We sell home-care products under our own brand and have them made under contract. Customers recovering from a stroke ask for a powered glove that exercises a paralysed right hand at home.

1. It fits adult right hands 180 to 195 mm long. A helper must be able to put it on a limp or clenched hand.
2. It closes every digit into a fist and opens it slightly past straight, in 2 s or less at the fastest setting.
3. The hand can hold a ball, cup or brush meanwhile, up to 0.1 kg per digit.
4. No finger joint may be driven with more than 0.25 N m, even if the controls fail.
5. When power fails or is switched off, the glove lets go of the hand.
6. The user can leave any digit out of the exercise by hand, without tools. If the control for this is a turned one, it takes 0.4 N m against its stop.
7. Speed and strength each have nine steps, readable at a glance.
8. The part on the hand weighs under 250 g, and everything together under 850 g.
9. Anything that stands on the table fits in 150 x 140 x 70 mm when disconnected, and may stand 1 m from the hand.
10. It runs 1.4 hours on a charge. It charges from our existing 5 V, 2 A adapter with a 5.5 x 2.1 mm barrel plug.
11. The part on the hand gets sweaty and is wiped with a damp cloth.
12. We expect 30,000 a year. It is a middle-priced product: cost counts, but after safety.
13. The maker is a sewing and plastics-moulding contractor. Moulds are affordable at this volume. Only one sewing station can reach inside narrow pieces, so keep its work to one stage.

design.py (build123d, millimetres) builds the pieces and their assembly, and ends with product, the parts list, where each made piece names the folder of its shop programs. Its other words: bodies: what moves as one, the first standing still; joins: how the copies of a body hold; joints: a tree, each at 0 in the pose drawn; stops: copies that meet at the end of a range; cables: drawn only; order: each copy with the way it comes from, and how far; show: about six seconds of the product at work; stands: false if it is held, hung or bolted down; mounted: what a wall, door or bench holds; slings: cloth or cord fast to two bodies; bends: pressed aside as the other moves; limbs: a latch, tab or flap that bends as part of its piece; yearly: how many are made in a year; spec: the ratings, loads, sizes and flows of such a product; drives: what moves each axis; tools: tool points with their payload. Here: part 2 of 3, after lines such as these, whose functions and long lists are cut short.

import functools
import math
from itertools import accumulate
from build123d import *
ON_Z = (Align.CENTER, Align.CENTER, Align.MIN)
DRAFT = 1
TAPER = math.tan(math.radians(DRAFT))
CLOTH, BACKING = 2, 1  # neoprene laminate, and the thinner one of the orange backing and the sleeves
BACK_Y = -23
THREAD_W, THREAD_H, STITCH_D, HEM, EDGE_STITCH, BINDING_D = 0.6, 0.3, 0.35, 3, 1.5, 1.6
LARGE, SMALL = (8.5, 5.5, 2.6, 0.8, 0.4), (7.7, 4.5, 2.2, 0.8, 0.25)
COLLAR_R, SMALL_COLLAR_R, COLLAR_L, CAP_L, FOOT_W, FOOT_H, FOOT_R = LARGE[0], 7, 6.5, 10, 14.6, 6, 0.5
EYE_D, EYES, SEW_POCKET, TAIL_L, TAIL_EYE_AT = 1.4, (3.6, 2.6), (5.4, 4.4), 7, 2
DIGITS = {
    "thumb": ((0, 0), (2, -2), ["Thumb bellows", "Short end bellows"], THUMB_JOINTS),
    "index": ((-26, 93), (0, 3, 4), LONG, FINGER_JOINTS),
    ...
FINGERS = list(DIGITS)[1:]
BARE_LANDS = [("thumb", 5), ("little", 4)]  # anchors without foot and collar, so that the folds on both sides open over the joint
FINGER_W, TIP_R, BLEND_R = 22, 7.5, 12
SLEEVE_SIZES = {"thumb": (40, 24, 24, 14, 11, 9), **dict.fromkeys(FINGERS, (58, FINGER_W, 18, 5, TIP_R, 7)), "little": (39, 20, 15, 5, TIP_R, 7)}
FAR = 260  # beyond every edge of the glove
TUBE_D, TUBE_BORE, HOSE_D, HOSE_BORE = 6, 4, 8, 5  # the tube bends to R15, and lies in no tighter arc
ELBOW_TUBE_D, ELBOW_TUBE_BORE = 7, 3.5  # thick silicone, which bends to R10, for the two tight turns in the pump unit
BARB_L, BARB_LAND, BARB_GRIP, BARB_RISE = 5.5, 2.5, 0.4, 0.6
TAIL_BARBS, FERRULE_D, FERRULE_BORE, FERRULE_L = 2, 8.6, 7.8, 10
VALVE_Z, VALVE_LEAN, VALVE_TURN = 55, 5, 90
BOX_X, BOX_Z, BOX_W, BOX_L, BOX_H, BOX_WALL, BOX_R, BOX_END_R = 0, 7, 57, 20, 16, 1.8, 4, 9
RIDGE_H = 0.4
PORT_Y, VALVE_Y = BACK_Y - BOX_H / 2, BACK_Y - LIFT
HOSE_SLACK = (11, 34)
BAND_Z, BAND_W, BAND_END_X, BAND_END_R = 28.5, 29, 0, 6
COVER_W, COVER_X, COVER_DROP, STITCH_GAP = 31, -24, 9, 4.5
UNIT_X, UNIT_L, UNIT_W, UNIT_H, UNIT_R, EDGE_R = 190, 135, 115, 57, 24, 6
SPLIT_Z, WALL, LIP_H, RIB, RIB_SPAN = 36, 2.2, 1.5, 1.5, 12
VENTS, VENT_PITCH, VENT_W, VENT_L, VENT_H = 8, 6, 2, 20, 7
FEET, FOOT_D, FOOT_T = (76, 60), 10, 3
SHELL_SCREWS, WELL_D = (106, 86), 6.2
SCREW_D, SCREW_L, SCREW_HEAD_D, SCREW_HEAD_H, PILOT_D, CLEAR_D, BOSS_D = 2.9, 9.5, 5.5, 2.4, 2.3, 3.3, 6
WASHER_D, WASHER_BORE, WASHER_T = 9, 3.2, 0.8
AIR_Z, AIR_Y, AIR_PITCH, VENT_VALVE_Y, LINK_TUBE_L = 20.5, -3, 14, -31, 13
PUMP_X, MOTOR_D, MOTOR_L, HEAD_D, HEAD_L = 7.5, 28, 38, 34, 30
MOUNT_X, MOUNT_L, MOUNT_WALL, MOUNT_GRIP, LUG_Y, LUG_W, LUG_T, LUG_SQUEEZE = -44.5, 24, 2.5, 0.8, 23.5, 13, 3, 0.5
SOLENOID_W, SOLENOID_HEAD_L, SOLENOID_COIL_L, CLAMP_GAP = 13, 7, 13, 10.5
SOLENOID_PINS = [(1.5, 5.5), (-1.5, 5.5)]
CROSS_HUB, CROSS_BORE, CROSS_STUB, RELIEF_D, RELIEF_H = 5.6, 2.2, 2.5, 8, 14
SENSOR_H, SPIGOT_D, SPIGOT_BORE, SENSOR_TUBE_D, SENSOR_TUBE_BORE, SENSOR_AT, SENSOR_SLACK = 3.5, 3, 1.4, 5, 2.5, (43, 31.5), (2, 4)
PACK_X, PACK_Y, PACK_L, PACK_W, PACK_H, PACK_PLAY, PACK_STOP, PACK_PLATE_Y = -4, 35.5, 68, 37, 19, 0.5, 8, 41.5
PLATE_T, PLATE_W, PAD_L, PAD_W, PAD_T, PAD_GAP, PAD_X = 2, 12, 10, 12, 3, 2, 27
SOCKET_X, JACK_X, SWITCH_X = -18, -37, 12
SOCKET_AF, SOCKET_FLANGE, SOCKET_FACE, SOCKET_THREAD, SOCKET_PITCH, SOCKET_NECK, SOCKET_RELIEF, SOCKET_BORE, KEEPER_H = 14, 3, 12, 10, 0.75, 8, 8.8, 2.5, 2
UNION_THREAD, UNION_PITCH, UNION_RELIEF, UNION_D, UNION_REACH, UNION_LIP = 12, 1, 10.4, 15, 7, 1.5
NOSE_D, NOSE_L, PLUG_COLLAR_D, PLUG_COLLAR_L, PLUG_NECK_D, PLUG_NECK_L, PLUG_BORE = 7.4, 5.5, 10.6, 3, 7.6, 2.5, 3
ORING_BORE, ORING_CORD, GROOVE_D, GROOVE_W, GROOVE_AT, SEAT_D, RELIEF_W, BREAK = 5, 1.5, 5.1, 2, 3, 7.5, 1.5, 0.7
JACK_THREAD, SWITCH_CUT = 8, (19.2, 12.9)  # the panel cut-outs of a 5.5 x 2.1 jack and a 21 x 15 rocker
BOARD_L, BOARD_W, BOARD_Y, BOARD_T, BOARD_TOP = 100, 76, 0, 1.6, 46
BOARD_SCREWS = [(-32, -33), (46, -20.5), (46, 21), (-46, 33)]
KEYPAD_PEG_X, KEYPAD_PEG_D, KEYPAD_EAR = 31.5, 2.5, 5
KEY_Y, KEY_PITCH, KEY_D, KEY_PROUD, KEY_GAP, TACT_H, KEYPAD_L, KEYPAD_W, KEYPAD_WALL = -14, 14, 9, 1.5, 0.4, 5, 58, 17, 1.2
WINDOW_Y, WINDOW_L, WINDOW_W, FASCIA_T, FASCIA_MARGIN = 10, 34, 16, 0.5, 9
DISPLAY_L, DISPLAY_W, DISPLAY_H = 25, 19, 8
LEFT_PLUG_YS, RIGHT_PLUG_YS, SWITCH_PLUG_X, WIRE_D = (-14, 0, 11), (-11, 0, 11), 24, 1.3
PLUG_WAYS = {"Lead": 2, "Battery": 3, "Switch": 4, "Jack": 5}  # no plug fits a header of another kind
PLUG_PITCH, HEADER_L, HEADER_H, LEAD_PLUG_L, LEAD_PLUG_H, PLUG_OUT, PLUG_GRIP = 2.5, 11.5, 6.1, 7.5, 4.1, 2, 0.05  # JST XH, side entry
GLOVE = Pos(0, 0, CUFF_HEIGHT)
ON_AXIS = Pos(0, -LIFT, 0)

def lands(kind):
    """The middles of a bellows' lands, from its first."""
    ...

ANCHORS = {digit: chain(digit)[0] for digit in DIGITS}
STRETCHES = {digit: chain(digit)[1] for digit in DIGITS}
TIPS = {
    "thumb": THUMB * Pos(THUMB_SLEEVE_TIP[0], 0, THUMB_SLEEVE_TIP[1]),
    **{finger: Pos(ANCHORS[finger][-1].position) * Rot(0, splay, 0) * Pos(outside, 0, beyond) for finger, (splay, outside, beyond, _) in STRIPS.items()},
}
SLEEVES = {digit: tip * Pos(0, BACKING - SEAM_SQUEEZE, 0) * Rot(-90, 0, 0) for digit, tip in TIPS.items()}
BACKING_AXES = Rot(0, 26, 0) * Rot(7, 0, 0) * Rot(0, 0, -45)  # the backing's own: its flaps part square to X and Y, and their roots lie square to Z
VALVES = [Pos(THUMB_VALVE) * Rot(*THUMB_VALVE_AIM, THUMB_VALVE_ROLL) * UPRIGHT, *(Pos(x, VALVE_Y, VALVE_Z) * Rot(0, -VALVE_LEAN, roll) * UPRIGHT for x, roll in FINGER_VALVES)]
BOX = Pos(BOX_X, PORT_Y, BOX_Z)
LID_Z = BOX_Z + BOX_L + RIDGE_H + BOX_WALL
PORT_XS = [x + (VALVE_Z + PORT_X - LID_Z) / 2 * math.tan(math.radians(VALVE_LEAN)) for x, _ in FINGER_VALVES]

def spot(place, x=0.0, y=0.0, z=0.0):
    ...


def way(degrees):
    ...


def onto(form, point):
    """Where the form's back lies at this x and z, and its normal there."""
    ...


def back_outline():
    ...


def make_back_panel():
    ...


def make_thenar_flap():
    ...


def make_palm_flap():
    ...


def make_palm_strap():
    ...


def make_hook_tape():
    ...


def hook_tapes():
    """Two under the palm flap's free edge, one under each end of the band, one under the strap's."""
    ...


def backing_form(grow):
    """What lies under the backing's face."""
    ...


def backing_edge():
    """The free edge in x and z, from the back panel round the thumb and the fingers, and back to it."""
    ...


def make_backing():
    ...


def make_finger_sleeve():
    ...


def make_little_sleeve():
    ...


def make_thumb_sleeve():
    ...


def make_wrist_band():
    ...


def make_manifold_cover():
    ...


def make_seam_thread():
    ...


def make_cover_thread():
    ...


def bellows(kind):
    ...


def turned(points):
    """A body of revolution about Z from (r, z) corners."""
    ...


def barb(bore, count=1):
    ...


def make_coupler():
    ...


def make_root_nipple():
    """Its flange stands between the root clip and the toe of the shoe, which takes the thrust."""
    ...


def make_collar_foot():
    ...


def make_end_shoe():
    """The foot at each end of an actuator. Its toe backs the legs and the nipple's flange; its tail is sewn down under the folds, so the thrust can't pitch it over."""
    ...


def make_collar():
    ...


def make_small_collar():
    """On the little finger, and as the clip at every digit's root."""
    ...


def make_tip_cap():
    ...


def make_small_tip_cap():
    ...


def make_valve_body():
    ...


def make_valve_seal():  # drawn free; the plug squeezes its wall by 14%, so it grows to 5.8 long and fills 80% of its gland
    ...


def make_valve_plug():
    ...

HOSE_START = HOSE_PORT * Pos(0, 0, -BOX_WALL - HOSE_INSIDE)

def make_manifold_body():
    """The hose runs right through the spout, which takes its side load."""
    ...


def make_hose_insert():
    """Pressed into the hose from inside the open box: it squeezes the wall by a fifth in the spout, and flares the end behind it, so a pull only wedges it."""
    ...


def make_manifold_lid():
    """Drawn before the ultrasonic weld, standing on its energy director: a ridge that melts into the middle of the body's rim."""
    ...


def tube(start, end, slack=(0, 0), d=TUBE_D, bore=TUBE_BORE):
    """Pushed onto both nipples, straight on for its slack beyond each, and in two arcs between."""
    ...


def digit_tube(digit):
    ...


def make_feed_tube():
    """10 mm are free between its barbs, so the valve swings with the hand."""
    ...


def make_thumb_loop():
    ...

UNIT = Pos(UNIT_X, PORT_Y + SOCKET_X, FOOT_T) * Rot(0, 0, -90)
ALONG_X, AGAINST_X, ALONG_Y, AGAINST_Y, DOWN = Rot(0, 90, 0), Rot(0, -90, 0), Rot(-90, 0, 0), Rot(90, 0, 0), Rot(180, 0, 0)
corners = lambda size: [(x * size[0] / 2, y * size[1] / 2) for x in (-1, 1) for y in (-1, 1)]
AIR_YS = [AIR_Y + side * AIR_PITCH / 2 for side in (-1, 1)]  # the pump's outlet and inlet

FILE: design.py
SOLENOID_X = PUMP_X + LINK_TUBE_L
CLAMP_X = SOLENOID_X + SOLENOID_HEAD_L + SOLENOID_COIL_L / 2
SOLENOID_L = SOLENOID_HEAD_L + SOLENOID_COIL_L
SOLENOID_YS = [*AIR_YS, VENT_VALVE_Y]
CLAMP_YS = [AIR_YS[1] + CLAMP_GAP, AIR_YS[0] - CLAMP_GAP, VENT_VALVE_Y - CLAMP_GAP]
CROSS = Pos(SOLENOID_X + SOLENOID_L + LINK_TUBE_L + CROSS_STUB + CROSS_HUB / 2, AIR_Y, AIR_Z)
RELIEF = Pos(SOLENOID_X - LINK_TUBE_L - RELIEF_D / 2, VENT_VALVE_Y, AIR_Z)
BOARD_Z = BOARD_TOP - BOARD_T
SENSOR = Pos(*SENSOR_AT, BOARD_Z)
KEY_XS = [KEY_PITCH * (k - 1.5) for k in range(4)]
PACK_SPAN = PACK_L + BOSS_D + 2
VENT_ROW = [VENT_PITCH * (k - (VENTS - 1) / 2) for k in range(VENTS)]
PACK_PLATE_Z, VALVE_PLATE_Z = WALL + PACK_H + PAD_GAP, AIR_Z + SOLENOID_W / 2 + PAD_GAP
# Everything stands in the lower shell, so that it is piped and wired in the open. Its screws: (x, y), top of the boss, what lies on it
POSTS = [
    *(((MOUNT_X, AIR_Y + side * LUG_Y), AIR_Z + LUG_T / 2 - LUG_SQUEEZE, WASHER_T) for side in (-1, 1)),
    *(((PACK_X + side * PACK_SPAN / 2, PACK_PLATE_Y), PACK_PLATE_Z, PLATE_T) for side in (-1, 1)),
    *(((CLAMP_X, y), VALVE_PLATE_Z, PLATE_T) for y in CLAMP_YS),
    *((place, BOARD_Z, BOARD_T) for place in BOARD_SCREWS),
]
PADS = [*(Pos(PACK_X + side * PAD_X, PACK_PLATE_Y, PACK_PLATE_Z) for side in (-1, 1)), *(Pos(CLAMP_X, y, VALVE_PLATE_Z) * Rot(0, 0, 90) for y in SOLENOID_YS)]
KEYPAD_PEGS = [(side * KEYPAD_PEG_X, KEY_Y) for side in (-1, 1)]


def on_front(x):
    """A place on the front wall, Z outward."""
    return Pos(x, -UNIT_W / 2 + (SPLIT_Z - AIR_Z) * TAPER, AIR_Z) * Rot(90 + DRAFT, 0, 0)


HOSE_PLUG = on_front(SOCKET_X) * Pos(0, 0, SOCKET_FACE)


def shell_form(height, inset):
    """From the seam up (or down) by height."""
    with BuildPart() as form:
        with BuildSketch(Plane.XY.offset(SPLIT_Z)):
            RectangleRounded(UNIT_L - 2 * inset, UNIT_W - 2 * inset, UNIT_R - inset)
        extrude(amount=height - math.copysign(inset, height), taper=DRAFT)
        fillet(faces().sort_by(Axis.Z)[-(height > 0)].edges(), EDGE_R - inset)
    return form.part


def seam_form(inset, height):
    with BuildPart() as form:
        with BuildSketch(Plane.XY.offset(SPLIT_Z)):
            RectangleRounded(UNIT_L - 2 * inset, UNIT_W - 2 * inset, UNIT_R - inset)
        extrude(amount=height)
    return form.part


def peg(d, top, root):
    """d across at the height top, with draft toward its root."""
    return turned([(0, top), (d / 2, top), (d / 2 + abs(top - root) * TAPER * 0.6, root), (0, root)])


def pilot(top, depth):
    lead = math.copysign(0.5, depth)
    return turned([(0, top), (PILOT_D / 2 + 0.4, top), (PILOT_D / 2 + 0.04, top - lead), (PILOT_D / 2 - 0.05, top - depth), (0, top - depth)])


def rib(length, top):
    with BuildPart() as wall:
        with BuildSketch(Plane.XY.offset(top)):
            Rectangle(length, RIB - 0.2)
        extrude(amount=WALL - 0.5 - top, taper=-DRAFT * 0.6)
    return wall.part


def front_holes():
    with BuildPart() as holes:
        with BuildSketch(Plane.XZ.offset(UNIT_W / 2 + 1)):
            for x, d in ((SOCKET_X, SOCKET_THREAD), (JACK_X, JACK_THREAD)):
                with Locations((x, AIR_Z)):
                    Circle(d / 2 + 0.15)
            with Locations((SWITCH_X, AIR_Z + 0.05)):
                Rectangle(*SWITCH_CUT)
        extrude(amount=-WALL - 2)
    return holes.part


def hexagon(across):
    with BuildSketch() as outline:
        RegularPolygon(across / 2, 6, major_radius=False)
    return outline.sketch


def socket_keeper():
    """A low wall round the air socket's hexagon, which takes the union nut's torque."""
    with BuildPart() as keeper:
        with BuildSketch(Plane.XY.offset(-1)):
            Circle(SOCKET_AF / 2 + 3)
        extrude(amount=KEEPER_H + 1, taper=3 * DRAFT)
        extrude(hexagon(SOCKET_AF + 0.2), amount=KEEPER_H, taper=-2 * DRAFT, mode=Mode.SUBTRACT)
    return keeper.part


def make_lower_shell():
    seat = AIR_Z - SOLENOID_W / 2
    with BuildPart() as shell:
        add(shell_form(-SPLIT_Z, 0))
        add([seam_form(WALL - 1, LIP_H), on_front(SOCKET_X) * socket_keeper()])
        add([shell_form(-SPLIT_Z, WALL), seam_form(WALL, LIP_H)], mode=Mode.SUBTRACT)
        with Locations(*[Pos(place) * Rot(0, 0, turn) for place, _, _ in POSTS[:2] for turn in (0, 90)]):  # the pump mount's lugs rest on these
            add(rib(RIB_SPAN, AIR_Z - LUG_T / 2))
        with Locations((PACK_X, PACK_Y - PACK_W / 2 - RIB / 2 - PACK_PLAY)):
            add(rib(PACK_L * 0.85, WALL + PACK_H * 0.6))
        with Locations(*[(PACK_X + side * (PACK_L / 2 + PACK_PLAY + PACK_STOP / 2), PACK_PLATE_Y) for side in (-1, 1)]):
            add(rib(PACK_STOP, WALL + PACK_H * 0.6))
        for y, width in ((AIR_Y, AIR_PITCH + SOLENOID_W), (VENT_VALVE_Y, SOLENOID_W)):  # the solenoids' cradles
            with Locations(*[Pos(CLAMP_X + side * 4.5, y) * Rot(0, 0, 90) for side in (-1, 1)]):
                add(rib(width - 3, seat))
            with Locations(*[(CLAMP_X, y + side * (width + RIB + 0.6) / 2) for side in (-1, 1)]):
                add(rib(SOLENOID_COIL_L - 3, seat + 4))
        with Locations(*[Pos(CROSS.position.X, y) for y in AIR_YS]):
            add(rib(CROSS_HUB, AIR_Z - CROSS_HUB / 2))
        for place, top, _ in POSTS:
            with Locations(place):
                add(peg(BOSS_D - 0.2, top, 1))
                add(pilot(top, SCREW_L + 2), mode=Mode.SUBTRACT)
        with Locations(*corners(SHELL_SCREWS)):
            add(peg(WELL_D + 3, SPLIT_Z, 1))
            add(peg(WELL_D, SPLIT_Z - WALL, 0), mode=Mode.SUBTRACT)
            with Locations((0, 0, SPLIT_Z)):
                Hole(CLEAR_D / 2, 2 * WALL)
        add(front_holes(), mode=Mode.SUBTRACT)
        with BuildSketch():  # cooling air and the pump's breath come in under the pump
            with Locations(*[(PUMP_X - HEAD_L / 2 + x, AIR_Y) for x in VENT_ROW]):
                SlotOverall(VENT_L, VENT_W, rotation=90)
        extrude(amount=WALL, taper=2 * DRAFT, mode=Mode.SUBTRACT)
    return shell.part


def end_vents():
    """Notches in the upper shell's rim, at both ends."""
    with BuildPart() as vents:
        with BuildSketch(*[Plane.YZ.offset(side * (UNIT_L - WALL) / 2) for side in (-1, 1)]):
            with Locations(*[(y, SPLIT_Z) for y in VENT_ROW]):
                Trapezoid(VENT_W + 0.5, VENT_H, 90 - 3 * DRAFT, align=(Align.CENTER, Align.MIN))
        extrude(amount=WALL, both=True)
    return vents.part


def fascia_outline(grow=0.0):
    with BuildSketch() as outline:
        RectangleRounded(UNIT_L - 2 * (FASCIA_MARGIN - grow), UNIT_W - 2 * (FASCIA_MARGIN - grow), UNIT_R - FASCIA_MARGIN + grow)
    return outline.sketch


def make_upper_shell():
    with BuildPart() as shell:
        add(shell_form(UNIT_H - SPLIT_Z, 0))
        add([shell_form(UNIT_H - SPLIT_Z, WALL), seam_form(WALL - 1.2, LIP_H + 0.3), end_vents()], mode=Mode.SUBTRACT)
        with Locations(*corners(SHELL_SCREWS)):
            add(peg(BOSS_D - 0.2, SPLIT_Z, UNIT_H - 1))
            add(pilot(SPLIT_Z, -SCREW_L - 2), mode=Mode.SUBTRACT)
        with BuildSketch(Plane.XY.offset(UNIT_H)):
            add(fascia_outline(0.2))
        extrude(amount=-FASCIA_T, mode=Mode.SUBTRACT)
        with BuildSketch(Plane.XY.offset(UNIT_H)):
            with Locations((0, WINDOW_Y)):
                RectangleRounded(WINDOW_L, WINDOW_W, 2)
            with Locations(*[(x, KEY_Y) for x in KEY_XS]):
                Circle(KEY_D / 2 + 0.3)
        extrude(amount=-WALL, mode=Mode.SUBTRACT)
    return shell.part


def make_fascia():
    with BuildPart() as fascia:
        with BuildSketch():
            add(fascia_outline())
            with Locations(*[(x, KEY_Y) for x in KEY_XS]):
                Circle(KEY_D / 2 + 0.4, mode=Mode.SUBTRACT)
        extrude(amount=FASCIA_T)
    return fascia.part


def make_keypad():
    """Speed, intensity, mode and start: a silicone mat that stands over four switches, with two pegs in the board."""
    height = UNIT_H - WALL - BOARD_TOP
    with BuildPart() as pad:
        with BuildSketch():
            RectangleRounded(KEYPAD_L, KEYPAD_W, 3)
        extrude(amount=height)
        with BuildSketch():
            SlotCenterToCenter(2 * KEYPAD_PEG_X, KEYPAD_EAR)
        extrude(amount=KEYPAD_WALL)
        with GridLocations(2 * KEYPAD_PEG_X, 0, 2, 1):
            add(turned([(0, 0), (KEYPAD_PEG_D / 2 + 0.05, 0), (KEYPAD_PEG_D / 2 + 0.05, -BOARD_T), (KEYPAD_PEG_D / 2 - 0.5, -BOARD_T - 1), (0, -BOARD_T - 1)]))
        with BuildSketch():
            RectangleRounded(KEYPAD_L - 2 * KEYPAD_WALL, KEYPAD_W - 2 * KEYPAD_WALL, 2)
        extrude(amount=height - 0.8, mode=Mode.SUBTRACT)
        top = height + WALL + KEY_PROUD
        with Locations(*[(x, 0) for x in KEY_XS]):
            add(turned([(0, TACT_H + KEY_GAP), (2, TACT_H + KEY_GAP), (2.2, height - 0.4), (KEY_D / 2, height - 0.4), (KEY_D / 2, top - 0.6), (KEY_D / 2 - 0.6, top), (0, top)]))
    return pad.part


def make_board():
    with BuildPart() as board:
        with BuildSketch():
            with Locations((0, BOARD_Y)):
                Rectangle(BOARD_L, BOARD_W)
            with Locations(*BOARD_SCREWS):
                Circle(1.6, mode=Mode.SUBTRACT)
            with Locations(*KEYPAD_PEGS):
                Circle(KEYPAD_PEG_D / 2, mode=Mode.SUBTRACT)
        extrude(amount=BOARD_T)
    return board.part


def make_pump_mount():
    """A rubber sleeve along X that hangs the pump between two posts."""
    with BuildPart() as mount:
        Cylinder(MOTOR_D / 2 + MOUNT_WALL, MOUNT_L, rotation=(0, 90, 0))
        with BuildSketch():
            SlotCenterToCenter(2 * LUG_Y, LUG_W, rotation=90)
        extrude(amount=LUG_T / 2, both=True)
        Cylinder((MOTOR_D - MOUNT_GRIP) / 2, MOUNT_L, rotation=(0, 90, 0), mode=Mode.SUBTRACT)
        with Locations((0, -LUG_Y), (0, LUG_Y)):
            Hole(BOSS_D / 2)
    return mount.part


def plate_outline(holes):
    with BuildSketch() as outline:
        SlotCenterPoint(((holes[0] + holes[-1]) / 2, 0), (holes[-1], 0), PLATE_W)
        with Locations(*[(x, 0) for x in holes]):
            Circle(CLEAR_D / 2, mode=Mode.SUBTRACT)
    return outline.sketch


def plate(holes):
    with BuildPart() as strap:
        extrude(plate_outline(holes), amount=PLATE_T)
    return strap.part


def make_battery_plate():
    return plate((-PACK_SPAN / 2, PACK_SPAN / 2))


def make_valve_plate():
    return plate(CLAMP_YS)


def pad_outline():
    with BuildSketch() as outline:
        RectangleRounded(PAD_L, PAD_W, 1.5)
    return outline.sketch


def make_foam_pad():
    """Drawn free; its plate squeezes it by a third."""
    with BuildPart() as pad:
        extrude(pad_outline(), amount=PAD_T)
    return pad.part


CROSS_END = (AIR_PITCH + CROSS_HUB) / 2
CROSS_PORTS = [*(Pos(0, y - AIR_Y) * AGAINST_X * Pos(0, 0, CROSS_HUB / 2 + CROSS_STUB) for y in AIR_YS), AGAINST_Y * Pos(0, 0, CROSS_END)]
CROSS_SPIGOT = ALONG_Y * Pos(0, 0, CROSS_END)


def cross_ways():
    """The run, its two branches, and the way to the sensor."""
    branch = CROSS_HUB / 2 + CROSS_STUB
    bores = [(CROSS_PORTS[2], CROSS_BORE, CROSS_END + (AIR_PITCH + CROSS_BORE) / 2 + 0.2), *((place, CROSS_BORE, branch) for place in CROSS_PORTS[:2]), (CROSS_SPIGOT, SPIGOT_BORE, CROSS_HUB / 2)]
    return [place * turned([(0, BARB_L), (d / 2 + (BARB_L + depth) * TAPER * 0.3, BARB_L), (d / 2 - (BARB_L + depth) * TAPER * 0.3, -depth), (0, -depth)]) for place, d, depth in bores]


def make_air_cross():
    """Joins the rear ports of the three solenoids; the plain spigot takes the sensor's tube."""
    with BuildPart() as cross:
        Box(CROSS_HUB, 2 * CROSS_END, CROSS_HUB)
        with Locations(*CROSS_PORTS):
            add(barb(TUBE_BORE))
            Cylinder(CROSS_HUB / 2 - 0.1, CROSS_HUB / 2 + 1, align=(Align.CENTER, Align.CENTER, Align.MAX))
        with Locations(CROSS_SPIGOT):
            add(turned([(0, 0), (SPIGOT_D / 2 + 0.25, 0), (SPIGOT_D / 2 + 0.1, BARB_L - 0.6), (SPIGOT_D / 2 - 0.15, BARB_L), (0, BARB_L)]))
        add(cross_ways(), mode=Mode.SUBTRACT)
    return cross.part


def make_air_socket():
    """Its hexagon lies on the wall at z = 0; M10 x 0.75 for the panel nut, M12 x 1 for the hose's union nut."""
    neck, mouth, above = SOCKET_THREAD / 2, UNION_THREAD / 2, SOCKET_FLANGE + RELIEF_W
    with BuildPart() as socket_body:
        extrude(hexagon(SOCKET_AF), amount=SOCKET_FLANGE)
        add(turned([(0, -SOCKET_NECK), (neck - BREAK, -SOCKET_NECK), (neck, BREAK - SOCKET_NECK), (neck, -RELIEF_W), (SOCKET_RELIEF / 2, -RELIEF_W), (SOCKET_RELIEF / 2, SOCKET_FLANGE),
                    (UNION_RELIEF / 2, SOCKET_FLANGE), (UNION_RELIEF / 2, above), (mouth, above), (mouth, SOCKET_FACE - BREAK), (mouth - BREAK, SOCKET_FACE), (0, SOCKET_FACE)]))
        with Locations(Pos(0, 0, -SOCKET_NECK) * DOWN):
            add(barb(TUBE_BORE))
        with Locations((0, 0, SOCKET_FACE)):
            CounterSinkHole(SEAT_D / 2, SEAT_D / 2 + BREAK, NOSE_L + 0.5, 60)
            Hole(SOCKET_BORE / 2)
    return socket_body.part


def make_hose_plug():
    """Its collar (z = 0) seats on the socket's face; the O-ring is captive in the nose's groove, and the socket's bore squeezes it by a fifth."""
    nose, collar, neck, groove = NOSE_D / 2, PLUG_COLLAR_D / 2, PLUG_NECK_D / 2, [-GROOVE_AT + side * GROOVE_W / 2 for side in (-1, 1)]
    with BuildPart() as plug:
        add(turned([(0, -NOSE_L), (nose - 0.4, -NOSE_L), (nose, BREAK - NOSE_L), (nose, groove[0]), (GROOVE_D / 2, groove[0]), (GROOVE_D / 2, groove[1]), (nose, groove[1]), (nose, 0),
                    (collar, 0), (collar, PLUG_COLLAR_L), (neck, PLUG_COLLAR_L), (neck, PLUG_COLLAR_L + PLUG_NECK_L), (0, PLUG_COLLAR_L + PLUG_NECK_L)]))
        with Locations((0, 0, PLUG_COLLAR_L + PLUG_NECK_L)):
            add(barb(HOSE_BORE, TAIL_BARBS))
        Hole(PLUG_BORE / 2)
    return plug.part


def make_ferrule():
    """Drawn as crimped."""
    return turned([(FERRULE_BORE / 2, 0), (FERRULE_D / 2, 0), (FERRULE_D / 2, FERRULE_L), (FERRULE_BORE / 2, FERRULE_L)])


def make_union_nut():
    """Knurled; it turns on the plug, so the hose isn't twisted, and the ferrule keeps it there. Same origin as the plug."""
    rim, top, tapped, lip = UNION_D / 2, PLUG_COLLAR_L + UNION_LIP, UNION_THREAD / 2, PLUG_NECK_D / 2 + 0.2
    drilled = tapped - UNION_PITCH / 2
    return turned([(tapped, -UNION_REACH), (rim - 0.4, -UNION_REACH), (rim, 0.4 - UNION_REACH), (rim, top - BREAK), (rim - BREAK, top), (lip, top), (lip, PLUG_COLLAR_L), (drilled, PLUG_COLLAR_L), (drilled, UNION_PITCH), (tapped, UNION_PITCH)])


# Bought units and standard parts
def ported(body, nipples):
    """A unit with a nipple at each place, drilled back to the depth given."""
    with BuildPart() as unit:
        add(body)
        for place, _ in nipples:
            with Locations(place):
                add(barb(TUBE_BORE))
        for place, depth in nipples:
            with Locations(place * Pos(0, 0, -depth)):
                Cylinder(CROSS_BORE / 2, depth + BARB_L, align=ON_Z, mode=Mode.SUBTRACT)
    return unit.part


def make_pump():
    with BuildPart() as pump:
        with Locations(AGAINST_X):
            add(turned([(0, 0), (HEAD_D / 2 - 1, 0), (HEAD_D / 2, 1), (HEAD_D / 2, HEAD_L), (MOTOR_D / 2, HEAD_L), (MOTOR_D / 2, HEAD_L + MOTOR_L - 1), (MOTOR_D / 2 - 1, HEAD_L + MOTOR_L), (0, HEAD_L + MOTOR_L)]))
        with Locations(*[(-HEAD_L - MOTOR_L - 1, side * 8, 6) for side in (-1, 1)]):
            Box(3, 2, 2)
    return ported(pump.part, [(Pos(0, y - AIR_Y) * ALONG_X, 4) for y in AIR_YS])


def make_solenoid():
    """The common port (-X) is open to the room by the top port, and to the rear port only while the coil is on."""
    with BuildPart() as valve:
        Box(SOLENOID_L, SOLENOID_W, SOLENOID_W, align=(Align.MIN, Align.CENTER, Align.CENTER))
        chamfer(edges().filter_by(Axis.X), 0.8)
        with Locations(*[(SOLENOID_L + 1, y, z) for y, z in SOLENOID_PINS]):
            Box(2, 1, 1)
    return ported(valve.part, [(AGAINST_X, SOLENOID_L / 2), (Pos(SOLENOID_L, 0) * ALONG_X, SOLENOID_L / 2), (Pos(SOLENOID_HEAD_L / 2, 0, SOLENOID_W / 2), 3)])


def make_relief_valve():
    with BuildPart() as valve:
        Box(RELIEF_D, RELIEF_D, RELIEF_D)
        Cylinder(RELIEF_D / 2 - 0.4, RELIEF_H, align=ON_Z)
    return ported(valve.part, [(turn * Pos(0, 0, RELIEF_D / 2), RELIEF_D / 2) for turn in (ALONG_X, AGAINST_X)])


def make_pressure_sensor():
    with BuildPart() as sensor:
        Box(7, 7, SENSOR_H, align=ON_Z)
        Cylinder(SPIGOT_D / 2, SENSOR_H + BARB_L, align=ON_Z)
        chamfer(faces().sort_by(Axis.Z)[-1].edges(), 0.4)
        with Locations((0, 0, SENSOR_H + BARB_L)):
            Hole(SPIGOT_BORE / 2, BARB_L + 1)
    return sensor.part


def make_display():
    """Two digits under the window, for speed and strength."""
    with BuildPart() as display:
        Box(DISPLAY_L, DISPLAY_W, DISPLAY_H, align=ON_Z)
    return display.part


def make_battery():
    with BuildPart() as pack:
        with BuildSketch(Plane.YZ):
            SlotOverall(PACK_W, PACK_H)
        extrude(amount=PACK_L / 2, both=True)
    return pack.part


def lead_plug(ways, grip=PLUG_GRIP):
    """With its key; it stands out of the header's mouth, x = 0."""
    with BuildPart() as plug:
        for width, z in ((PLUG_PITCH * ways + 0.7 + grip, 0), (PLUG_PITCH, -0.5)):
            with Locations((PLUG_OUT, 0, z - HEADER_H / 2)):
                Box(LEAD_PLUG_L, width, LEAD_PLUG_H, align=(Align.MAX, Align.CENTER, Align.CENTER))
    return plug.part


def lead_header(ways):
    with BuildPart() as header:
        Box(HEADER_L, PLUG_PITCH * (ways + 1), HEADER_H, align=(Align.MAX, Align.CENTER, Align.MAX))
        add(lead_plug(ways, 0), mode=Mode.SUBTRACT)
    return header.part


def make_switch():
    with BuildPart() as switch:
        Box(21, 15, 2, align=ON_Z)
        Box(19, 12.7, 11, align=(Align.CENTER, Align.CENTER, Align.MAX))
        with Locations((-3.5, 0, -14), (3.5, 0, -14)):
            Box(0.8, 4.8, 6.2)
        with BuildSketch(Plane.XZ):
            Polygon((-8.3, 2), (8.3, 2), (8.3, 5.1), (0, 3.1), (-8.3, 3.1), align=None)
        extrude(amount=5, both=True)
    return switch.part


def make_jack():
    return turned([(0, -13), (3.25, -13), (3.25, -8), (JACK_THREAD / 2, -8), (JACK_THREAD / 2, 0), (5, 0), (5, 2), (2.8, 2), (2.8, -7), (1, -7), (1, 1), (0, 1)])


def nut(d, across, height):
    with BuildPart() as body:
        extrude(hexagon(across), amount=height)
        Hole(d / 2)
    return body.part


def make_screw():
    with BuildPart() as screw:
        add(turned([(0, -SCREW_L), (0.3, -SCREW_L), (SCREW_D / 2, 2.3 - SCREW_L), (SCREW_D / 2, 0), (SCREW_HEAD_D / 2, 0), (SCREW_HEAD_D / 2, 1.4), (1.8, SCREW_HEAD_H), (0, SCREW_HEAD_H)]))
        with Locations((0, 0, SCREW_HEAD_H)):
            for turn in (0, 90):
                Box(2.8, 0.7, 2.4, rotation=(0, 0, turn), mode=Mode.SUBTRACT)
    return screw.part


def make_o_ring():
    with BuildPart() as ring:
        Torus((ORING_BORE + ORING_CORD) / 2, ORING_CORD / 2)
    return ring.part


def make_washer():
    return turned([(WASHER_BORE / 2, 0), (WASHER_D / 2, 0), (WASHER_D / 2, WASHER_T), (WASHER_BORE / 2, WASHER_T)])


def make_foot():
    return turned([(0, 0), (FOOT_D / 2, 0), (FOOT_D / 2 - 0.8, -FOOT_T), (0, -FOOT_T)])


def make_link_tube():
    return tube(Pos(), Pos(0, 0, LINK_TUBE_L) * DOWN)


def make_sensor_tube():
    return tube(SENSOR * DOWN * Pos(0, 0, SENSOR_H), CROSS * CROSS_SPIGOT, SENSOR_SLACK, SENSOR_TUBE_D, SENSOR_TUBE_BORE)


def make_return_tube():
    return tube(Pos(SOLENOID_X + SOLENOID_L, VENT_VALVE_Y, AIR_Z) * ALONG_X, CROSS * CROSS_PORTS[2], d=ELBOW_TUBE_D, bore=ELBOW_TUBE_BORE)


def make_socket_tube():
    return tube(RELIEF * AGAINST_X * Pos(0, 0, RELIEF_D / 2), on_front(SOCKET_X) * DOWN * Pos(0, 0, SOCKET_NECK), d=ELBOW_TUBE_D, bore=ELBOW_TUBE_BORE)


def make_hose():  # about 1.2 m long on the product; drawn without its slack
    return tube(GLOVE * BOX * HOSE_START, UNIT * HOSE_TAIL, HOSE_SLACK, HOSE_D, HOSE_BORE)


HOSE_TAIL = HOSE_PLUG * Pos(0, 0, PLUG_COLLAR_L + PLUG_NECK_L)
LINK_TUBES = [*(Pos(PUMP_X, y, AIR_Z) * ALONG_X for y in SOLENOID_YS), *(CROSS * place for place in CROSS_PORTS[:2])]
SOLENOIDS = [Pos(SOLENOID_X, y, AIR_Z) for y in SOLENOID_YS]
# jack, pump and battery at the board's left edge, the solenoids at its right, the switch in front; all lie above the lower shell's rim
LEAD_KINDS = ["Jack", "Lead", "Battery", "Lead", "Lead", "Lead", "Switch"]
LEAD_PLUGS = [*(Pos(0, y, BOARD_Z) * Rot(0, 0, turn) * Pos(BOARD_L / 2, 0) for turn, ys in ((180, LEFT_PLUG_YS), (0, RIGHT_PLUG_YS)) for y in ys), Pos(SWITCH_PLUG_X, BOARD_Y - BOARD_W / 2, BOARD_Z) * Rot(0, 0, -90)]
COIL_PLUGS = [place for place, kind in zip(LEAD_PLUGS, LEAD_KINDS) if kind == "Lead"]


def stretches_of(kind):
    return [(digit, k) for digit in DIGITS for k, each in enumerate(DIGITS[digit][2]) if each == kind]


def placed(kind):
    shape = bellows(kind)
    return [GLOVE * STRETCHES[digit][k][1] * ON_AXIS * shape for digit, k in stretches_of(kind)]


COLLARS = [(digit, k) for digit in DIGITS for k in range(1, len(ANCHORS[digit]) - 1) if (digit, k) not in BARE_LANDS]
LARGE_COLLARS, SMALL_COLLARS = ([(digit, k) for digit, k in COLLARS if (digit == "little") == small] for small in (False, True))
SHOES = [(digit, k) for digit in DIGITS for k in (0, len(ANCHORS[digit]) - 1)]
COUPLERS = [(digit, k) for digit in DIGITS for k, _ in STRETCHES[digit][1:]]

if __name__ == "__main__":
    collar, collar_foot, end_shoe, small_collar, tip_cap = make_collar(), make_collar_foot(), make_end_shoe(), make_small_collar(), make_tip_cap()
    root_nipple, coupler, finger_sleeve = make_root_nipple(), make_coupler(), make_finger_sleeve()
    valve_body, valve_seal, valve_plug, feed_tube = make_valve_body(), make_valve_seal(), make_valve_plug(), make_feed_tube()
    hook_tape, foam_pad = make_hook_tape(), make_foam_pad()
    screw, washer, foot, solenoid, link_tube = make_screw(), make_washer(), make_foot(), make_solenoid(), make_link_tube()
    header, two_way = lead_header(PLUG_WAYS["Lead"]), lead_plug(PLUG_WAYS["Lead"])
    assembly = Compound(children=[
        GLOVE * make_back_panel(),  # Back panel-1
        GLOVE * make_thenar_flap(),  # Thenar flap-1
        GLOVE * make_palm_flap(),  # Palm flap-1
        GLOVE * make_palm_strap(),  # Palm strap-1
        GLOVE * BACKING_AXES * make_backing(),  # Backing-1
        GLOVE * SLEEVES["thumb"] * make_thumb_sleeve(),  # Thumb sleeve-1
        *[GLOVE * SLEEVES[finger] * finger_sleeve for finger in FINGERS[:3]],  # Finger sleeve
        GLOVE * SLEEVES["little"] * make_little_sleeve(),  # Little sleeve-1
        GLOVE * make_seam_thread(),  # Seam thread-1
        *[GLOVE * ANCHORS[digit][k] * ON_AXIS * collar_foot for digit, k in COLLARS],  # Collar foot

        *[GLOVE * ANCHORS[digit][k] * ON_AXIS * Rot(0, 0 if k else 180, 0) * end_shoe for digit, k in SHOES],  # End shoe
        *[GLOVE * ANCHORS[digit][0] * ON_AXIS * small_collar for digit in DIGITS],  # Root clip
        *[GLOVE * ANCHORS[digit][k] * ON_AXIS * collar for digit, k in LARGE_COLLARS],  # Collar
        *[GLOVE * ANCHORS[digit][k] * ON_AXIS * small_collar for digit, k in SMALL_COLLARS],  # Small collar
        *[GLOVE * ANCHORS[digit][-1] * ON_AXIS * tip_cap for digit in list(DIGITS)[:-1]],  # Tip cap
        GLOVE * ANCHORS["little"][-1] * ON_AXIS * make_small_tip_cap(),  # Small tip cap-1
        *[GLOVE * ANCHORS[digit][0] * ON_AXIS * root_nipple for digit in DIGITS],  # Root nipple
        *[GLOVE * ANCHORS[digit][k] * ON_AXIS * coupler for digit, k in COUPLERS],  # Coupler
        *placed("Root bellows"),  # Root bellows
        *placed("Bellows"),  # Bellows
        *placed("End bellows"),  # End bellows
        *placed("Small root bellows"),  # Small root bellows
        *placed("Small bellows"),  # Small bellows
        *placed("Small end bellows"),  # Small end bellows
        *placed("Thumb bellows"),  # Thumb bellows
        *placed("Short end bellows"),  # Short end bellows
        *[GLOVE * place * valve_body for place in VALVES],  # Valve body
        *[GLOVE * place * valve_seal for place in VALVES],  # Valve seal
        *[GLOVE * place * valve_plug for place in VALVES],  # Valve plug
        GLOVE * digit_tube("thumb"),  # Thumb tube-1
        GLOVE * digit_tube("index"),  # Index tube-1
        GLOVE * digit_tube("middle"),  # Middle tube-1
        GLOVE * digit_tube("ring"),  # Ring tube-1
        GLOVE * digit_tube("little"),  # Little tube-1
        *[GLOVE * Pos(x, VALVE_Y, LID_Z) * feed_tube for x in PORT_XS],  # Feed tube
        GLOVE * make_thumb_loop(),  # Thumb loop-1
        GLOVE * BOX * make_manifold_body(),  # Manifold body-1
        GLOVE * BOX * Pos(0, 0, BOX_L + RIDGE_H) * make_manifold_lid(),  # Manifold lid-1
        GLOVE * BOX * HOSE_START * make_hose_insert(),  # Hose insert-1
        GLOVE * Pos(0, 0, BAND_Z) * make_wrist_band(),  # Wrist band-1
        GLOVE * Pos(0, 0, BAND_Z) * make_manifold_cover(),  # Manifold cover-1
        GLOVE * Pos(COVER_X + 1.5, BACK_Y - BOX_H - 2 * CLOTH, BAND_Z) * make_cover_thread(),  # Cover thread-1
        *[GLOVE * place * hook_tape for place in hook_tapes()],  # Hook tape
        make_hose(),  # Hose-1
        UNIT * HOSE_PLUG * make_union_nut(),  # Union nut-1
        UNIT * HOSE_PLUG * make_hose_plug(),  # Hose plug-1
        UNIT * HOSE_TAIL * Pos(0, 0, 0.4) * make_ferrule(),  # Ferrule-1
        UNIT * HOSE_PLUG * Pos(0, 0, -GROOVE_AT) * make_o_ring(),  # O-ring-1
        UNIT * make_lower_shell(),  # Lower shell-1
        UNIT * make_upper_shell(),  # Upper shell-1
        UNIT * Pos(0, 0, UNIT_H - FASCIA_T) * make_fascia(),  # Fascia-1
        UNIT * Pos(0, KEY_Y, BOARD_TOP) * make_keypad(),  # Keypad-1
        UNIT * Pos(0, 0, BOARD_Z) * make_board(),  # Board-1
        UNIT * SENSOR * DOWN * make_pressure_sensor(),  # Pressure sensor-1
        UNIT * Pos(0, WINDOW_Y, BOARD_TOP) * make_display(),  # Display-1
        *[UNIT * place * header for place in COIL_PLUGS],  # Lead header
        UNIT * LEAD_PLUGS[0] * lead_header(PLUG_WAYS["Jack"]),  # Jack header-1
        UNIT * LEAD_PLUGS[2] * lead_header(PLUG_WAYS["Battery"]),  # Battery header-1
        UNIT * LEAD_PLUGS[6] * lead_header(PLUG_WAYS["Switch"]),  # Switch header-1
        *[UNIT * place * two_way for place in COIL_PLUGS],  # Lead plug
        UNIT * LEAD_PLUGS[0] * lead_plug(PLUG_WAYS["Jack"]),  # Jack plug-1
        UNIT * LEAD_PLUGS[2] * lead_plug(PLUG_WAYS["Battery"]),  # Battery plug-1
        UNIT * LEAD_PLUGS[6] * lead_plug(PLUG_WAYS["Switch"]),  # Switch plug-1
        UNIT * Pos(PUMP_X, AIR_Y, AIR_Z) * make_pump(),  # Pump-1
        UNIT * Pos(MOUNT_X, AIR_Y, AIR_Z) * make_pump_mount(),  # Pump mount-1
        *[UNIT * place * solenoid for place in SOLENOIDS],  # Solenoid
        UNIT * Pos(CLAMP_X, 0, VALVE_PLATE_Z) * Rot(0, 0, 90) * make_valve_plate(),  # Valve plate-1
        UNIT * CROSS * make_air_cross(),  # Air cross-1
        UNIT * RELIEF * make_relief_valve(),  # Relief valve-1
        *[UNIT * place * link_tube for place in LINK_TUBES],  # Link tube
        UNIT * make_sensor_tube(),  # Sensor tube-1
        UNIT * make_return_tube(),  # Return tube-1
        UNIT * make_socket_tube(),  # Socket tube-1
        UNIT * Pos(PACK_X, PACK_Y, WALL + PACK_H / 2) * make_battery(),  # Battery-1
        UNIT * Pos(PACK_X, PACK_PLATE_Y, PACK_PLATE_Z) * make_battery_plate(),  # Battery plate-1
        *[UNIT * place * DOWN * foam_pad for place in PADS],  # Foam pad
        UNIT * on_front(SOCKET_X) * make_air_socket(),  # Air socket-1
        UNIT * on_front(SOCKET_X) * Pos(0, 0, -WALL) * DOWN * nut(SOCKET_THREAD, 16, 5),  # Socket nut-1
        UNIT * on_front(JACK_X) * make_jack(),  # Jack-1
        UNIT * on_front(JACK_X) * Pos(0, 0, -WALL) * DOWN * nut(JACK_THREAD, 13, 4),  # Jack nut-1
        UNIT * on_front(SWITCH_X) * make_switch(),  # Switch-1
        *[UNIT * Pos(*place, top) * washer for place, top, _ in POSTS[:2]],  # Washer
        *[UNIT * Pos(*place, top + load) * screw for place, top, load in POSTS],  # Screw
        *[UNIT * Pos(*place, SPLIT_Z - WALL) * DOWN * screw for place in corners(SHELL_SCREWS)],  # Screw
        *[UNIT * Pos(*place) * foot for place in corners(FEET)],  # Foot
    ])


# ---- The product
ORANGE, BLACK_CLOTH, BLACK, WHITE = "#f58a1f fabric", "#161616 fabric", "#141414 plastic", "white plastic"
BACK, PALM, UP, BELOW = [0, -1, 0], [0, 1, 0], [0, 0, 1], [0, 0, -1]


def made(material, finish, *names, **more):
    return {name: {"folder": name.lower().replace(" ", "_"), "material": material, "finish": finish, **more} for name in names}


def hoses(name, material, d, finish, *names):
    return {each: {"bought": name, "material": material, "finish": finish, "tube": d} for each in names}


def numbers(name, *ks):
    return [f"{name}-{k}" for k in ks]


def world(place, x=0.0, y=0.0, z=0.0):
    return [round(v, 3) for v in spot(place, x, y, z)]


def toward(place, x=0.0, y=0.0, z=0.0):
    return [round(v, 4) for v in spot(place, x, y, z) - place.position]


def put(copies, direction, travel):
    return {"put": [copies] if isinstance(copies, str) else copies, "from": direction, "travel": travel}


def copies_of(name, pairs, digit):
    """A digit's copies of a piece, by the number of their anchor."""
    return {k: f"{name}-{n}" for n, (each, k) in enumerate(pairs, 1) if each == digit}


def on_backing(point):
    """A point of the glove, on the backing's own axes."""
    return [round(v, 2) for v in spot(BACKING_AXES.inverse(), *point)]


def hinge(digit, j):
    """A joint's place, in the middle between two lands, or of the last four folds where more lie between them; before a fingertip's shoe, of the free cloth up to its tail."""
    _, _, kinds, knuckles = DIGITS[digit]
    (_, k, depth, _), (first, place), count = knuckles[j], STRETCHES[digit][j], len(ANCHORS[digit])
    before, after = lands(kinds[j])[k % count - first:][:2]
    after -= TAIL_L if k % count == count - 2 else 0
    return place * Pos(0, depth, (max(before, after - COLLAR_L - 4 * LARGE[2]) + after) / 2)


# Where each flap of the backing parts from the next: x, z, and the backing's axis that is square to the parting
PARTINGS = [(-52, 128, 0), (-9, 160, 1), (10.1, 130, 1), (28.2, 123.7, 0)]


def flap_box(digit):
    """From the knuckle to the tip, between its partings; the thumb's ends short of the index finger's."""
    n = list(DIGITS).index(digit)
    low, high = [-FAR, -FAR, on_backing(hinge(digit, 0).position)[2] if n else -FAR], [FAR, FAR, on_backing(TIPS[digit].position)[2] + 2 * TIP_R]
    for corner, partings in ((low, PARTINGS[1:n][-1:]), (high, PARTINGS[n:n + 1])):
        for x, z, axis in partings:
            corner[axis] = on_backing((x, BACK_Y + BACKING / 2, z))[axis]
    return [low, high]


# The glove has no pivots. Bellows and cloth are its actuator: the bellows unfolds over the backing, whose five flaps flex at the knuckles, and over the sleeves, which flex with the fingers.
# A digit bends in one arc, and one pressure drives all the joints of every open digit together; they are listed one by one
TORQUE, LITTLE_TORQUE, STROKE_SECONDS, RELIEF_BAR = (0.13, 0.2), (0.07, 0.12), 1.5, 0.9  # rated and peak
ON_BACK_PANEL = {"thumb": 4, "index": 2, "middle": 2, "ring": 3, "little": 3}  # so many of its feet
bodies, flaps = {"hand": ["Back panel-1"]}, {}
joins, joints, slings, bends, drives, tools, stops, flows, groups, foot_steps, sleeve_steps, actuator_steps = ([] for _ in range(12))
for n, (digit, (_, _, kinds, knuckles)) in enumerate(DIGITS.items(), 1):
    name, last, small = digit.capitalize(), len(ANCHORS[digit]) - 1, digit == "little"
    feet = {**copies_of("Collar foot", COLLARS, digit), **copies_of("End shoe", SHOES, digit)}
    hoods = {0: f"Root clip-{n}", **copies_of("Collar", LARGE_COLLARS, digit), **copies_of("Small collar", SMALL_COLLARS, digit), last: "Small tip cap-1" if small else f"Tip cap-{n}"}
    nipples = {0: f"Root nipple-{n}", **copies_of("Coupler", COUPLERS, digit)}
    lengths = [f"{kind}-{stretches_of(kind).index((digit, k)) + 1}" for k, kind in enumerate(kinds)]
    starts = [*nipples, last]
    pocket = f"{name} sleeve-1" if digit in ("thumb", "little") else f"Finger sleeve-{n - 1}"
    flap, (rated, peak) = f"{digit} MCP", LITTLE_TORQUE if small else TORQUE
    links = ["hand", flap, *(f"{digit} {part}" for part in ("middle", "distal")[3 - len(knuckles):])]
    ends = [*(k % (last + 1) for _, k, _, _ in knuckles), last]
    pairs = [[lengths[0], flap], [lengths[1], pocket], [pocket, hoods[last]]]  # what pushes and what flexes at each joint; the last bellows pushes through its cap
    for j, (knuckle, _, _, (least, most)) in enumerate(knuckles):
        place = GLOVE * hinge(digit, j)
        joint = {"name": f"{digit} {knuckle}", "at": world(place), "axis": toward(place, x=-1), "range": [least, most]}
        carried = [*(each[k] for k in range(ends[j] + 1, ends[j + 1] + 1) for each in (feet, hoods, nipples) if k in each), *lengths[j + 1:j + 2]]
        if j:
            bodies[links[j + 1]] = carried
            joints.insert(0, {**joint, "type": "hinge", "on": links[j], "moves": links[j + 1], "flexes": pocket})
        else:
            flaps[digit] = {**joint, "of": "Backing-1", "box": flap_box(digit), "with": carried}
        slings.append([lengths[j], links[j], links[j + 1]])
        drives.append({"joint": joint["name"], "by": pairs[j], "rated": rated, "peak": peak, "speed": round((most - least) / STROKE_SECONDS), "brake": False})
    bodies[links[2]].append(pocket)
    slings.append([flap, *links[1:3]])
    tools.append({"on": feet[last], "at": world(GLOVE * ANCHORS[digit][-1], y=BACKING), "payload_kg": 0.1})

    # over the sleeve, the feet are sewn through the backing into its allowance
    joins += [[feet[k], "Back panel-1" if k < ON_BACK_PANEL[digit] else "Backing-1" if k <= ends[1] else pocket, "sew"] for k in feet]
    joins += [[pocket, flap, "sew"], *([hoods[k], feet[k], "snap"] for k in feet)]
    joins += [[length, nipples[k], "weld"] for length, *necks in zip(lengths, starts, starts[1:]) for k in necks if k in nipples]
    # the anchors press the cloth that they stand on round the joints
    bends += [[cloth, each[k]] for cloth, first in ((flap, ends[1] + 1), (pocket, last)) for k in range(first, last + 1) for each in (feet, hoods, nipples) if k in each]

    valve, seal, plug, branch = f"Valve body-{n}", f"Valve seal-{n}", f"Valve plug-{n}", f"{name} tube-1"
    feed = "Thumb loop-1" if digit == "thumb" else f"Feed tube-{n - 1}"
    place = GLOVE * VALVES[n - 1]
    bodies[f"{digit} cock"] = [plug]
    joints.append({"name": f"{digit} valve", "type": "hinge", "on": "hand", "moves": f"{digit} cock", "at": world(place), "axis": toward(place, z=-1), "range": [0, VALVE_TURN], "holds_by": [plug, seal]})
    stops += [{"joint": f"{digit} valve", "at": at, "between": [plug, valve]} for at in (0, VALVE_TURN)]
    joins += [[plug, valve, "snap"], [seal, valve, "press"], [branch, nipples[0], "press"], [branch, valve, "press"], [feed, valve, "press"], [feed, "Manifold body-1" if digit == "thumb" else "Manifold lid-1", "press"]]
    flows.append({"of": "air", "bar": RELIEF_BAR, "in": world(UNIT * Pos(PUMP_X, AIR_YS[0], AIR_Z), x=2), "out": world(GLOVE * ANCHORS[digit][-1] * ON_AXIS), "open": {f"{digit} valve": 0}, "shut": {f"{digit} valve": VALVE_TURN}, "bore": 1.8})

    steps = [{"put": [nipples[0]]}]
    for length, (_, stretch), end in zip(lengths, STRETCHES[digit], starts[1:]):
        steps += [put(length, toward(stretch, z=1), 20), *([put(nipples[end], toward(ANCHORS[digit][end], z=1), 20)] if end in nipples else [])]
    steps += [put(branch, toward(ANCHORS[digit][0], z=-1), 30)]
    groups += [{"group": f"{digit} actuator", "steps": steps}, {"group": f"{digit} cock", "steps": [{"put": [valve]}, put(seal, toward(place, z=1), 15), put(plug, toward(place, z=1), 25)]}]
    outward, inward = (toward(ANCHORS[digit][0], y=side) for side in (-1, 1))
    foot_steps.append(put(list(feet.values()), outward, 30))
    sleeve_steps.append(put(pocket, inward, 60))
    actuator_steps += [put(f"@{digit} actuator", outward, 60), put(list(hoods.values()), outward, 30)]

joins += [["Backing-1", "Back panel-1", "sew"], ["Seam thread-1", "Backing-1", "sew"]]
joins += [[a, b, "sew"] for a, b in (("Thenar flap-1", "Back panel-1"), ("Palm flap-1", "Back panel-1"), ("Palm strap-1", "Thenar flap-1"), ("Manifold cover-1", "Wrist band-1"), ("Cover thread-1", "Manifold cover-1"), ("Seam thread-1", "Back panel-1"))]
joins += [["Manifold lid-1", "Manifold body-1", "weld"], ["Manifold body-1", "Back panel-1", "glue"], ["Fascia-1", "Upper shell-1", "glue"], ["Switch-1", "Lower shell-1", "snap"], ["Ferrule-1", "Hose-1", "crimp"]]
# Each hook tape is sewn to the first piece; its hooks hold in the loop face of the second, and peel off to open the glove
HOOKED = [("Palm flap-1", "Thenar flap-1"), ("Palm flap-1", "Thenar flap-1"), ("Wrist band-1", "Thenar flap-1"), ("Wrist band-1",), ("Palm strap-1", "Palm flap-1")]
joins += [[f"Hook tape-{k}", cloth, "sew"] for k, pair in enumerate(HOOKED, 1) for cloth in pair]
joins += [[f"Foam pad-{k}", "Battery plate-1" if k < 3 else "Valve plate-1", "glue"] for k in range(1, len(PADS) + 1)]
joins += [[foot, "Lower shell-1", "glue"] for foot in numbers("Foot", 1, 2, 3, 4)]
HEADERS, PLUGS = ([f"{kind} {half}-{LEAD_KINDS[:k].count(kind)}" for k, kind in enumerate(LEAD_KINDS, 1)] for half in ("header", "plug"))
joins += [[part, "Board-1", "solder"] for part in ("Pressure sensor-1", "Display-1", *HEADERS)]
PUSHED_ON = {
    "Hose-1": ("Manifold body-1", "Hose insert-1", "Hose plug-1"),
    "Link tube-1": ("Pump-1", "Solenoid-1"),
    "Link tube-2": ("Pump-1", "Solenoid-2"),
    "Link tube-3": ("Relief valve-1", "Solenoid-3"),
    "Link tube-4": ("Air cross-1", "Solenoid-1"),
    "Link tube-5": ("Air cross-1", "Solenoid-2"),
    "Sensor tube-1": ("Air cross-1", "Pressure sensor-1"),
    "Return tube-1": ("Air cross-1", "Solenoid-3"),
    "Socket tube-1": ("Relief valve-1", "Air socket-1"),
    "Pump mount-1": ("Pump-1",),
    "Keypad-1": ("Board-1",),
    **{plug: (header,) for plug, header in zip(PLUGS, HEADERS)},
}
joins += [[soft, part, "press"] for soft, parts in PUSHED_ON.items() for part in parts]

RIGHT, LEFT, FRONT, REAR = toward(UNIT, x=1), toward(UNIT, x=-1), toward(UNIT, y=-1), toward(UNIT, y=1)
OUTWARD, INWARD = (toward(UNIT * on_front(0), z=side) for side in (1, -1))
order = [
    *groups,
    {"group": "hose end", "steps": [{"put": ["Hose plug-1"]}, put("O-ring-1", INWARD, 10), put("Union nut-1", OUTWARD, 30)]},
    {"group": "manifold", "steps": [
        {"put": ["Manifold body-1"]}, put("Hose-1", BELOW, 30), put("Hose insert-1", UP, 50), put("Manifold lid-1", UP, 20), put(numbers("Feed tube", 1, 2, 3, 4), UP, 30),
        put("Ferrule-1", INWARD, 20), put("@hose end", INWARD, 30)]},
    *({"group": cloth.lower(), "steps": [{"put": [f"{cloth}-1"]}, put(numbers("Hook tape", *tapes), BACK, 10)]} for cloth, tapes in (("Palm flap", (1, 2)), ("Palm strap", (5,)))),
    {"group": "wrist band", "steps": [
        {"put": ["Wrist band-1"]}, put("Hook tape-3", BACK, 10), put("Hook tape-4", UP, 30), put("Manifold cover-1", BACK, 30), {"put": ["Cover thread-1"], "in_place": "threaded"}]},
    # the flaps are sewn on first, so that the sleeves and the stiff feet over them take one stage on a finger-post machine; nothing that holds air is on the glove yet
    {"group": "glove", "steps": [
        {"put": ["Back panel-1"]}, put("Backing-1", UP, 60), {"put": ["Seam thread-1"], "in_place": "threaded"},
        put("Thenar flap-1", PALM, 60), put("@palm flap", PALM, 60), put("@palm strap", PALM, 60), *sleeve_steps, *foot_steps,
        *actuator_steps, *(put(f"@{digit} cock", BELOW, 90) for digit in DIGITS),
        put("@manifold", BELOW, 70), {"put": ["@wrist band"], "in_place": "wound"}, put("Thumb loop-1", BELOW, 60)]},
    {"group": "air circuit", "steps": [
        {"put": ["Pump-1"]}, put("Pump mount-1", LEFT, 40), put(numbers("Link tube", 1, 2), RIGHT, 30), put(numbers("Solenoid", 1, 2), RIGHT, 40), put(numbers("Link tube", 4, 5), RIGHT, 30),
        put("Air cross-1", RIGHT, 30), put("Return tube-1", FRONT, 30), put("Solenoid-3", LEFT, 90), put("Link tube-3", LEFT, 30), put("Relief valve-1", LEFT, 30)]},
    {"group": "board", "steps": [{"put": ["Board-1"]}, put(["Pressure sensor-1", *HEADERS], BELOW, 20), put("Display-1", UP, 20)]},
    {"group": "lid", "steps": [{"put": ["Upper shell-1"]}, put("Fascia-1", UP, 10)]},
    *({"group": strap.lower(), "steps": [{"put": [f"{strap}-1"]}, put(numbers("Foam pad", *pads), BELOW, 10)]} for strap, pads in (("Battery plate", (1, 2)), ("Valve plate", (3, 4, 5)))),
    {"put": ["Lower shell-1"]}, put(numbers("Foot", 1, 2, 3, 4), BELOW, 10),
    put(["Switch-1", "Jack-1", "Air socket-1"], OUTWARD, 30), put(["Jack nut-1", "Socket nut-1"], INWARD, 14),
    put("Battery-1", UP, 50), put("@air circuit", UP, 50), put("Socket tube-1", LEFT, 12), put("@battery plate", UP, 30), put("@valve plate", UP, 30),
    put(numbers("Washer", 1, 2), UP, 30), put(numbers("Screw", *range(1, 8)), UP, 30),
    # the unit is piped, plugged and tried in the open; nothing hangs in the lid
    put("@board", UP, 30), put(numbers("Screw", 8, 9, 10, 11), UP, 30), put("Sensor tube-1", BELOW, 8),
    put(PLUGS[:3], LEFT, 10), put(PLUGS[3:6], RIGHT, 10), put(PLUGS[6], FRONT, 10), put("Keypad-1", UP, 20),
    put("@lid", UP, 40), put(numbers("Screw", 12, 13, 14, 15), BELOW, 50),
    put("@glove", OUTWARD, 30),
]


def leads(plug, pins, route, arrive, spread=(0, 1, 0)):
    """Wires from a plug on the board to the pins of a part, side by side along a route of (point, direction); the red one starts on way 1, and a pair takes the plug's outer ways."""
    place, apart, wires = UNIT * LEAD_PLUGS[plug], (PLUG_WAYS[LEAD_KINDS[plug]] - 1) / (len(pins) - 1), []
    for k, pin in enumerate(pins):
        step = PLUG_PITCH * ((len(pins) - 1) / 2 - k)
        along = [(world(UNIT, *(Vector(point) + Vector(spread) * 0.6 * step)), toward(UNIT, *heading)) for point, heading in route]
        through = [(world(place, PLUG_OUT, step * apart, -HEADER_H / 2), toward(place, x=1)), *along, (world(UNIT * pin), toward(UNIT, *arrive))]
        wires.append({"d": WIRE_D, "finish": ("red rubber", "black rubber", "yellow rubber")[k], "through": [["hand", *stop] for stop in through]})
    return wires


def coil_pins(k):
    return [SOLENOIDS[k] * Pos(SOLENOID_L + 2, y, z) for y, z in SOLENOID_PINS]


# Rails. 5 V, 2 A: jack, jack plug, fuse, boost charger. 7.4 V, 1.9 A: pack, battery plug, 3 A fuse, then the rocker switch (switch plug), which stops all drives.
# Pump, 1.4 A: MOSFET with PWM, lead plug 1. Solenoids, 0.2 A each: a MOSFET each; 1 (pump's outlet) lead plug 3, 2 (inlet) lead plug 4, 3 (vent) lead plug 2. Wires are 22 AWG.
# Way 1 of every plug is plus (red): the jack's centre pin, the pack's plus, and the feed of switch, pump and coils. Black is the return; the pack's thermistor (yellow) takes way 3.
# 3.3 V, 50 mA: controller, digits, keys, the pressure sensor on the board, and the pack's thermistor (battery plug), which controller and charger read in turn, never together:
# the adapter's 5 V shorts the controller's bias through a MOSFET and, on an input, locks out every session. The charger then works from 0 to 45 C.
# Solenoids 1 and 3 on: the pump fills the glove. 2 and 3 on: it empties it. With 3 off, as when the rocker is off or the power fails, the glove is open to the room both ways.
# A session ends after 20 minutes, which warms the box by 20 K, and the controller stops the pump while the pack is over 50 C.
PUMP_TAIL = PUMP_X - HEAD_L - MOTOR_L - 1.5
cables = [
    *leads(0, [on_front(JACK_X) * Pos(side * 1.8, 0, -13) for side in (-1, 1)], [((-60, -23, 36), (0, -1, -0.6)), ((-54, -32, 30), (0.8, -0.6, -0.2)), ((-42, -35, 26), (1, -0.4, -0.4))], (0, -1, 0), (0, 0, 1)),
    *leads(1, [Pos(PUMP_TAIL, AIR_Y + side * 8, AIR_Z + 7) for side in (-1, 1)], [], (0, 0, -1)),
    *leads(2, [Pos(PACK_X - PACK_L / 2 + 4, PACK_Y - 4 - 1.6 * k, WALL + PACK_H) for k in (2, 1, 0)], [((-60, 17, 36), (0, 1, -0.6)), ((-46, 24, 31), (1, 0.1, 0))], (0, 0, -1), (0, 0, 1)),
    *leads(3, coil_pins(2), [((60, -17, 37), (0, -1, -0.8)), ((54, -29, 28), (-1, -0.5, -0.4))], (-1, 0, 0), (0, 0, 1)),
    *(wire for k in (0, 1) for wire in leads(4 + k, coil_pins(k), [((60, AIR_YS[k] + 4, 33), (0, -0.4, -1))], (-1, 0, 0))),
    *leads(6, [on_front(SWITCH_X) * Pos(side * 3.5, 2.4, -15) for side in (1, -1)], [((19, -48, 36), (-0.5, 0, -1))], (0, 0, -1), (1, 0, 0)),
]


def body_at(point):
    """What a point of the backing moves with; nothing, where it is free between a knuckle and a sleeve."""
    for digit, flap in flaps.items():
        if all(low < v < high for v, low, high in zip(on_backing(point), *flap["box"])):
            return None if spot(hinge(digit, 1).inverse(), *point).Z < 0 else "thumb distal" if digit == "thumb" else f"{digit} middle"
    return "hand"


def stitching(stops, finish="#a04c10 fabric", d=STITCH_D):
    """A row of stitches through (body, point on the glove)."""
    points = [point for _, point in stops]
    headings = [((point - before).normalized() + (after - point).normalized()).normalized() for before, point, after in zip([2 * points[0] - points[1], *points], points, [*points[1:], 2 * points[-1] - points[-2]])]
    return {"d": d, "finish": finish, "through": [[body, world(GLOVE, *point), toward(GLOVE, *heading)] for (body, point), heading in zip(stops, headings)]}


def hem_of(edge, count, width):
    """Points so far to the left of a curve."""
    return [edge @ (k / count) + (edge % (k / count)).rotate(Axis.Z, 90) * width for k in range(count + 1)]


# The backing is stitched round every sleeve and along the thumb's web, the long sleeves twice, and the band along its hook tape; cuff and side seams are bound. The other webs stay unstitched, to stretch.
STITCH_RUN, STITCH_TURN = 9, 45  # between two points of a row
back_panel_face, row = back_outline().face(), []
for edge in backing_edge().order_edges():
    count = round(math.degrees(edge.length / edge.radius) / STITCH_TURN if edge.geom_type == GeomType.CIRCLE else edge.length / STITCH_RUN)
    for t in ((k + 0.5) / count for k in range(count)):
        if not back_panel_face.is_inside(edge @ t):
            (point, normal), (ahead, _) = (onto(backing_form(0), edge @ t + (edge % t) * step) for step in (0, THREAD_W))
            row.append(point + (ahead - point).cross(normal).normalized() * EDGE_STITCH)
hand_side = [point for point in row if body_at(point) in ("thumb distal", "index middle") or body_at(point) == "hand" and point.X < 0]
rows = [hand_side, *([point for point in row if body_at(point) == f"{finger} middle"] for finger in FINGERS[1:])]
for finger in FINGERS[:3]:
    length, corner = SLEEVE_SIZES[finger][0], Vector(FINGER_W / 2 - TIP_R, -TIP_R)
    half = [Vector(FINGER_W / 2 - HEM, STITCH_RUN - length), *(corner + way(angle) * (TIP_R - HEM) for angle in range(0, 91, STITCH_TURN))]
    rows.append([spot(TIPS[finger], side * point.X, 0, point.Y) for side in (-1, 1) for point in half[::-side]])
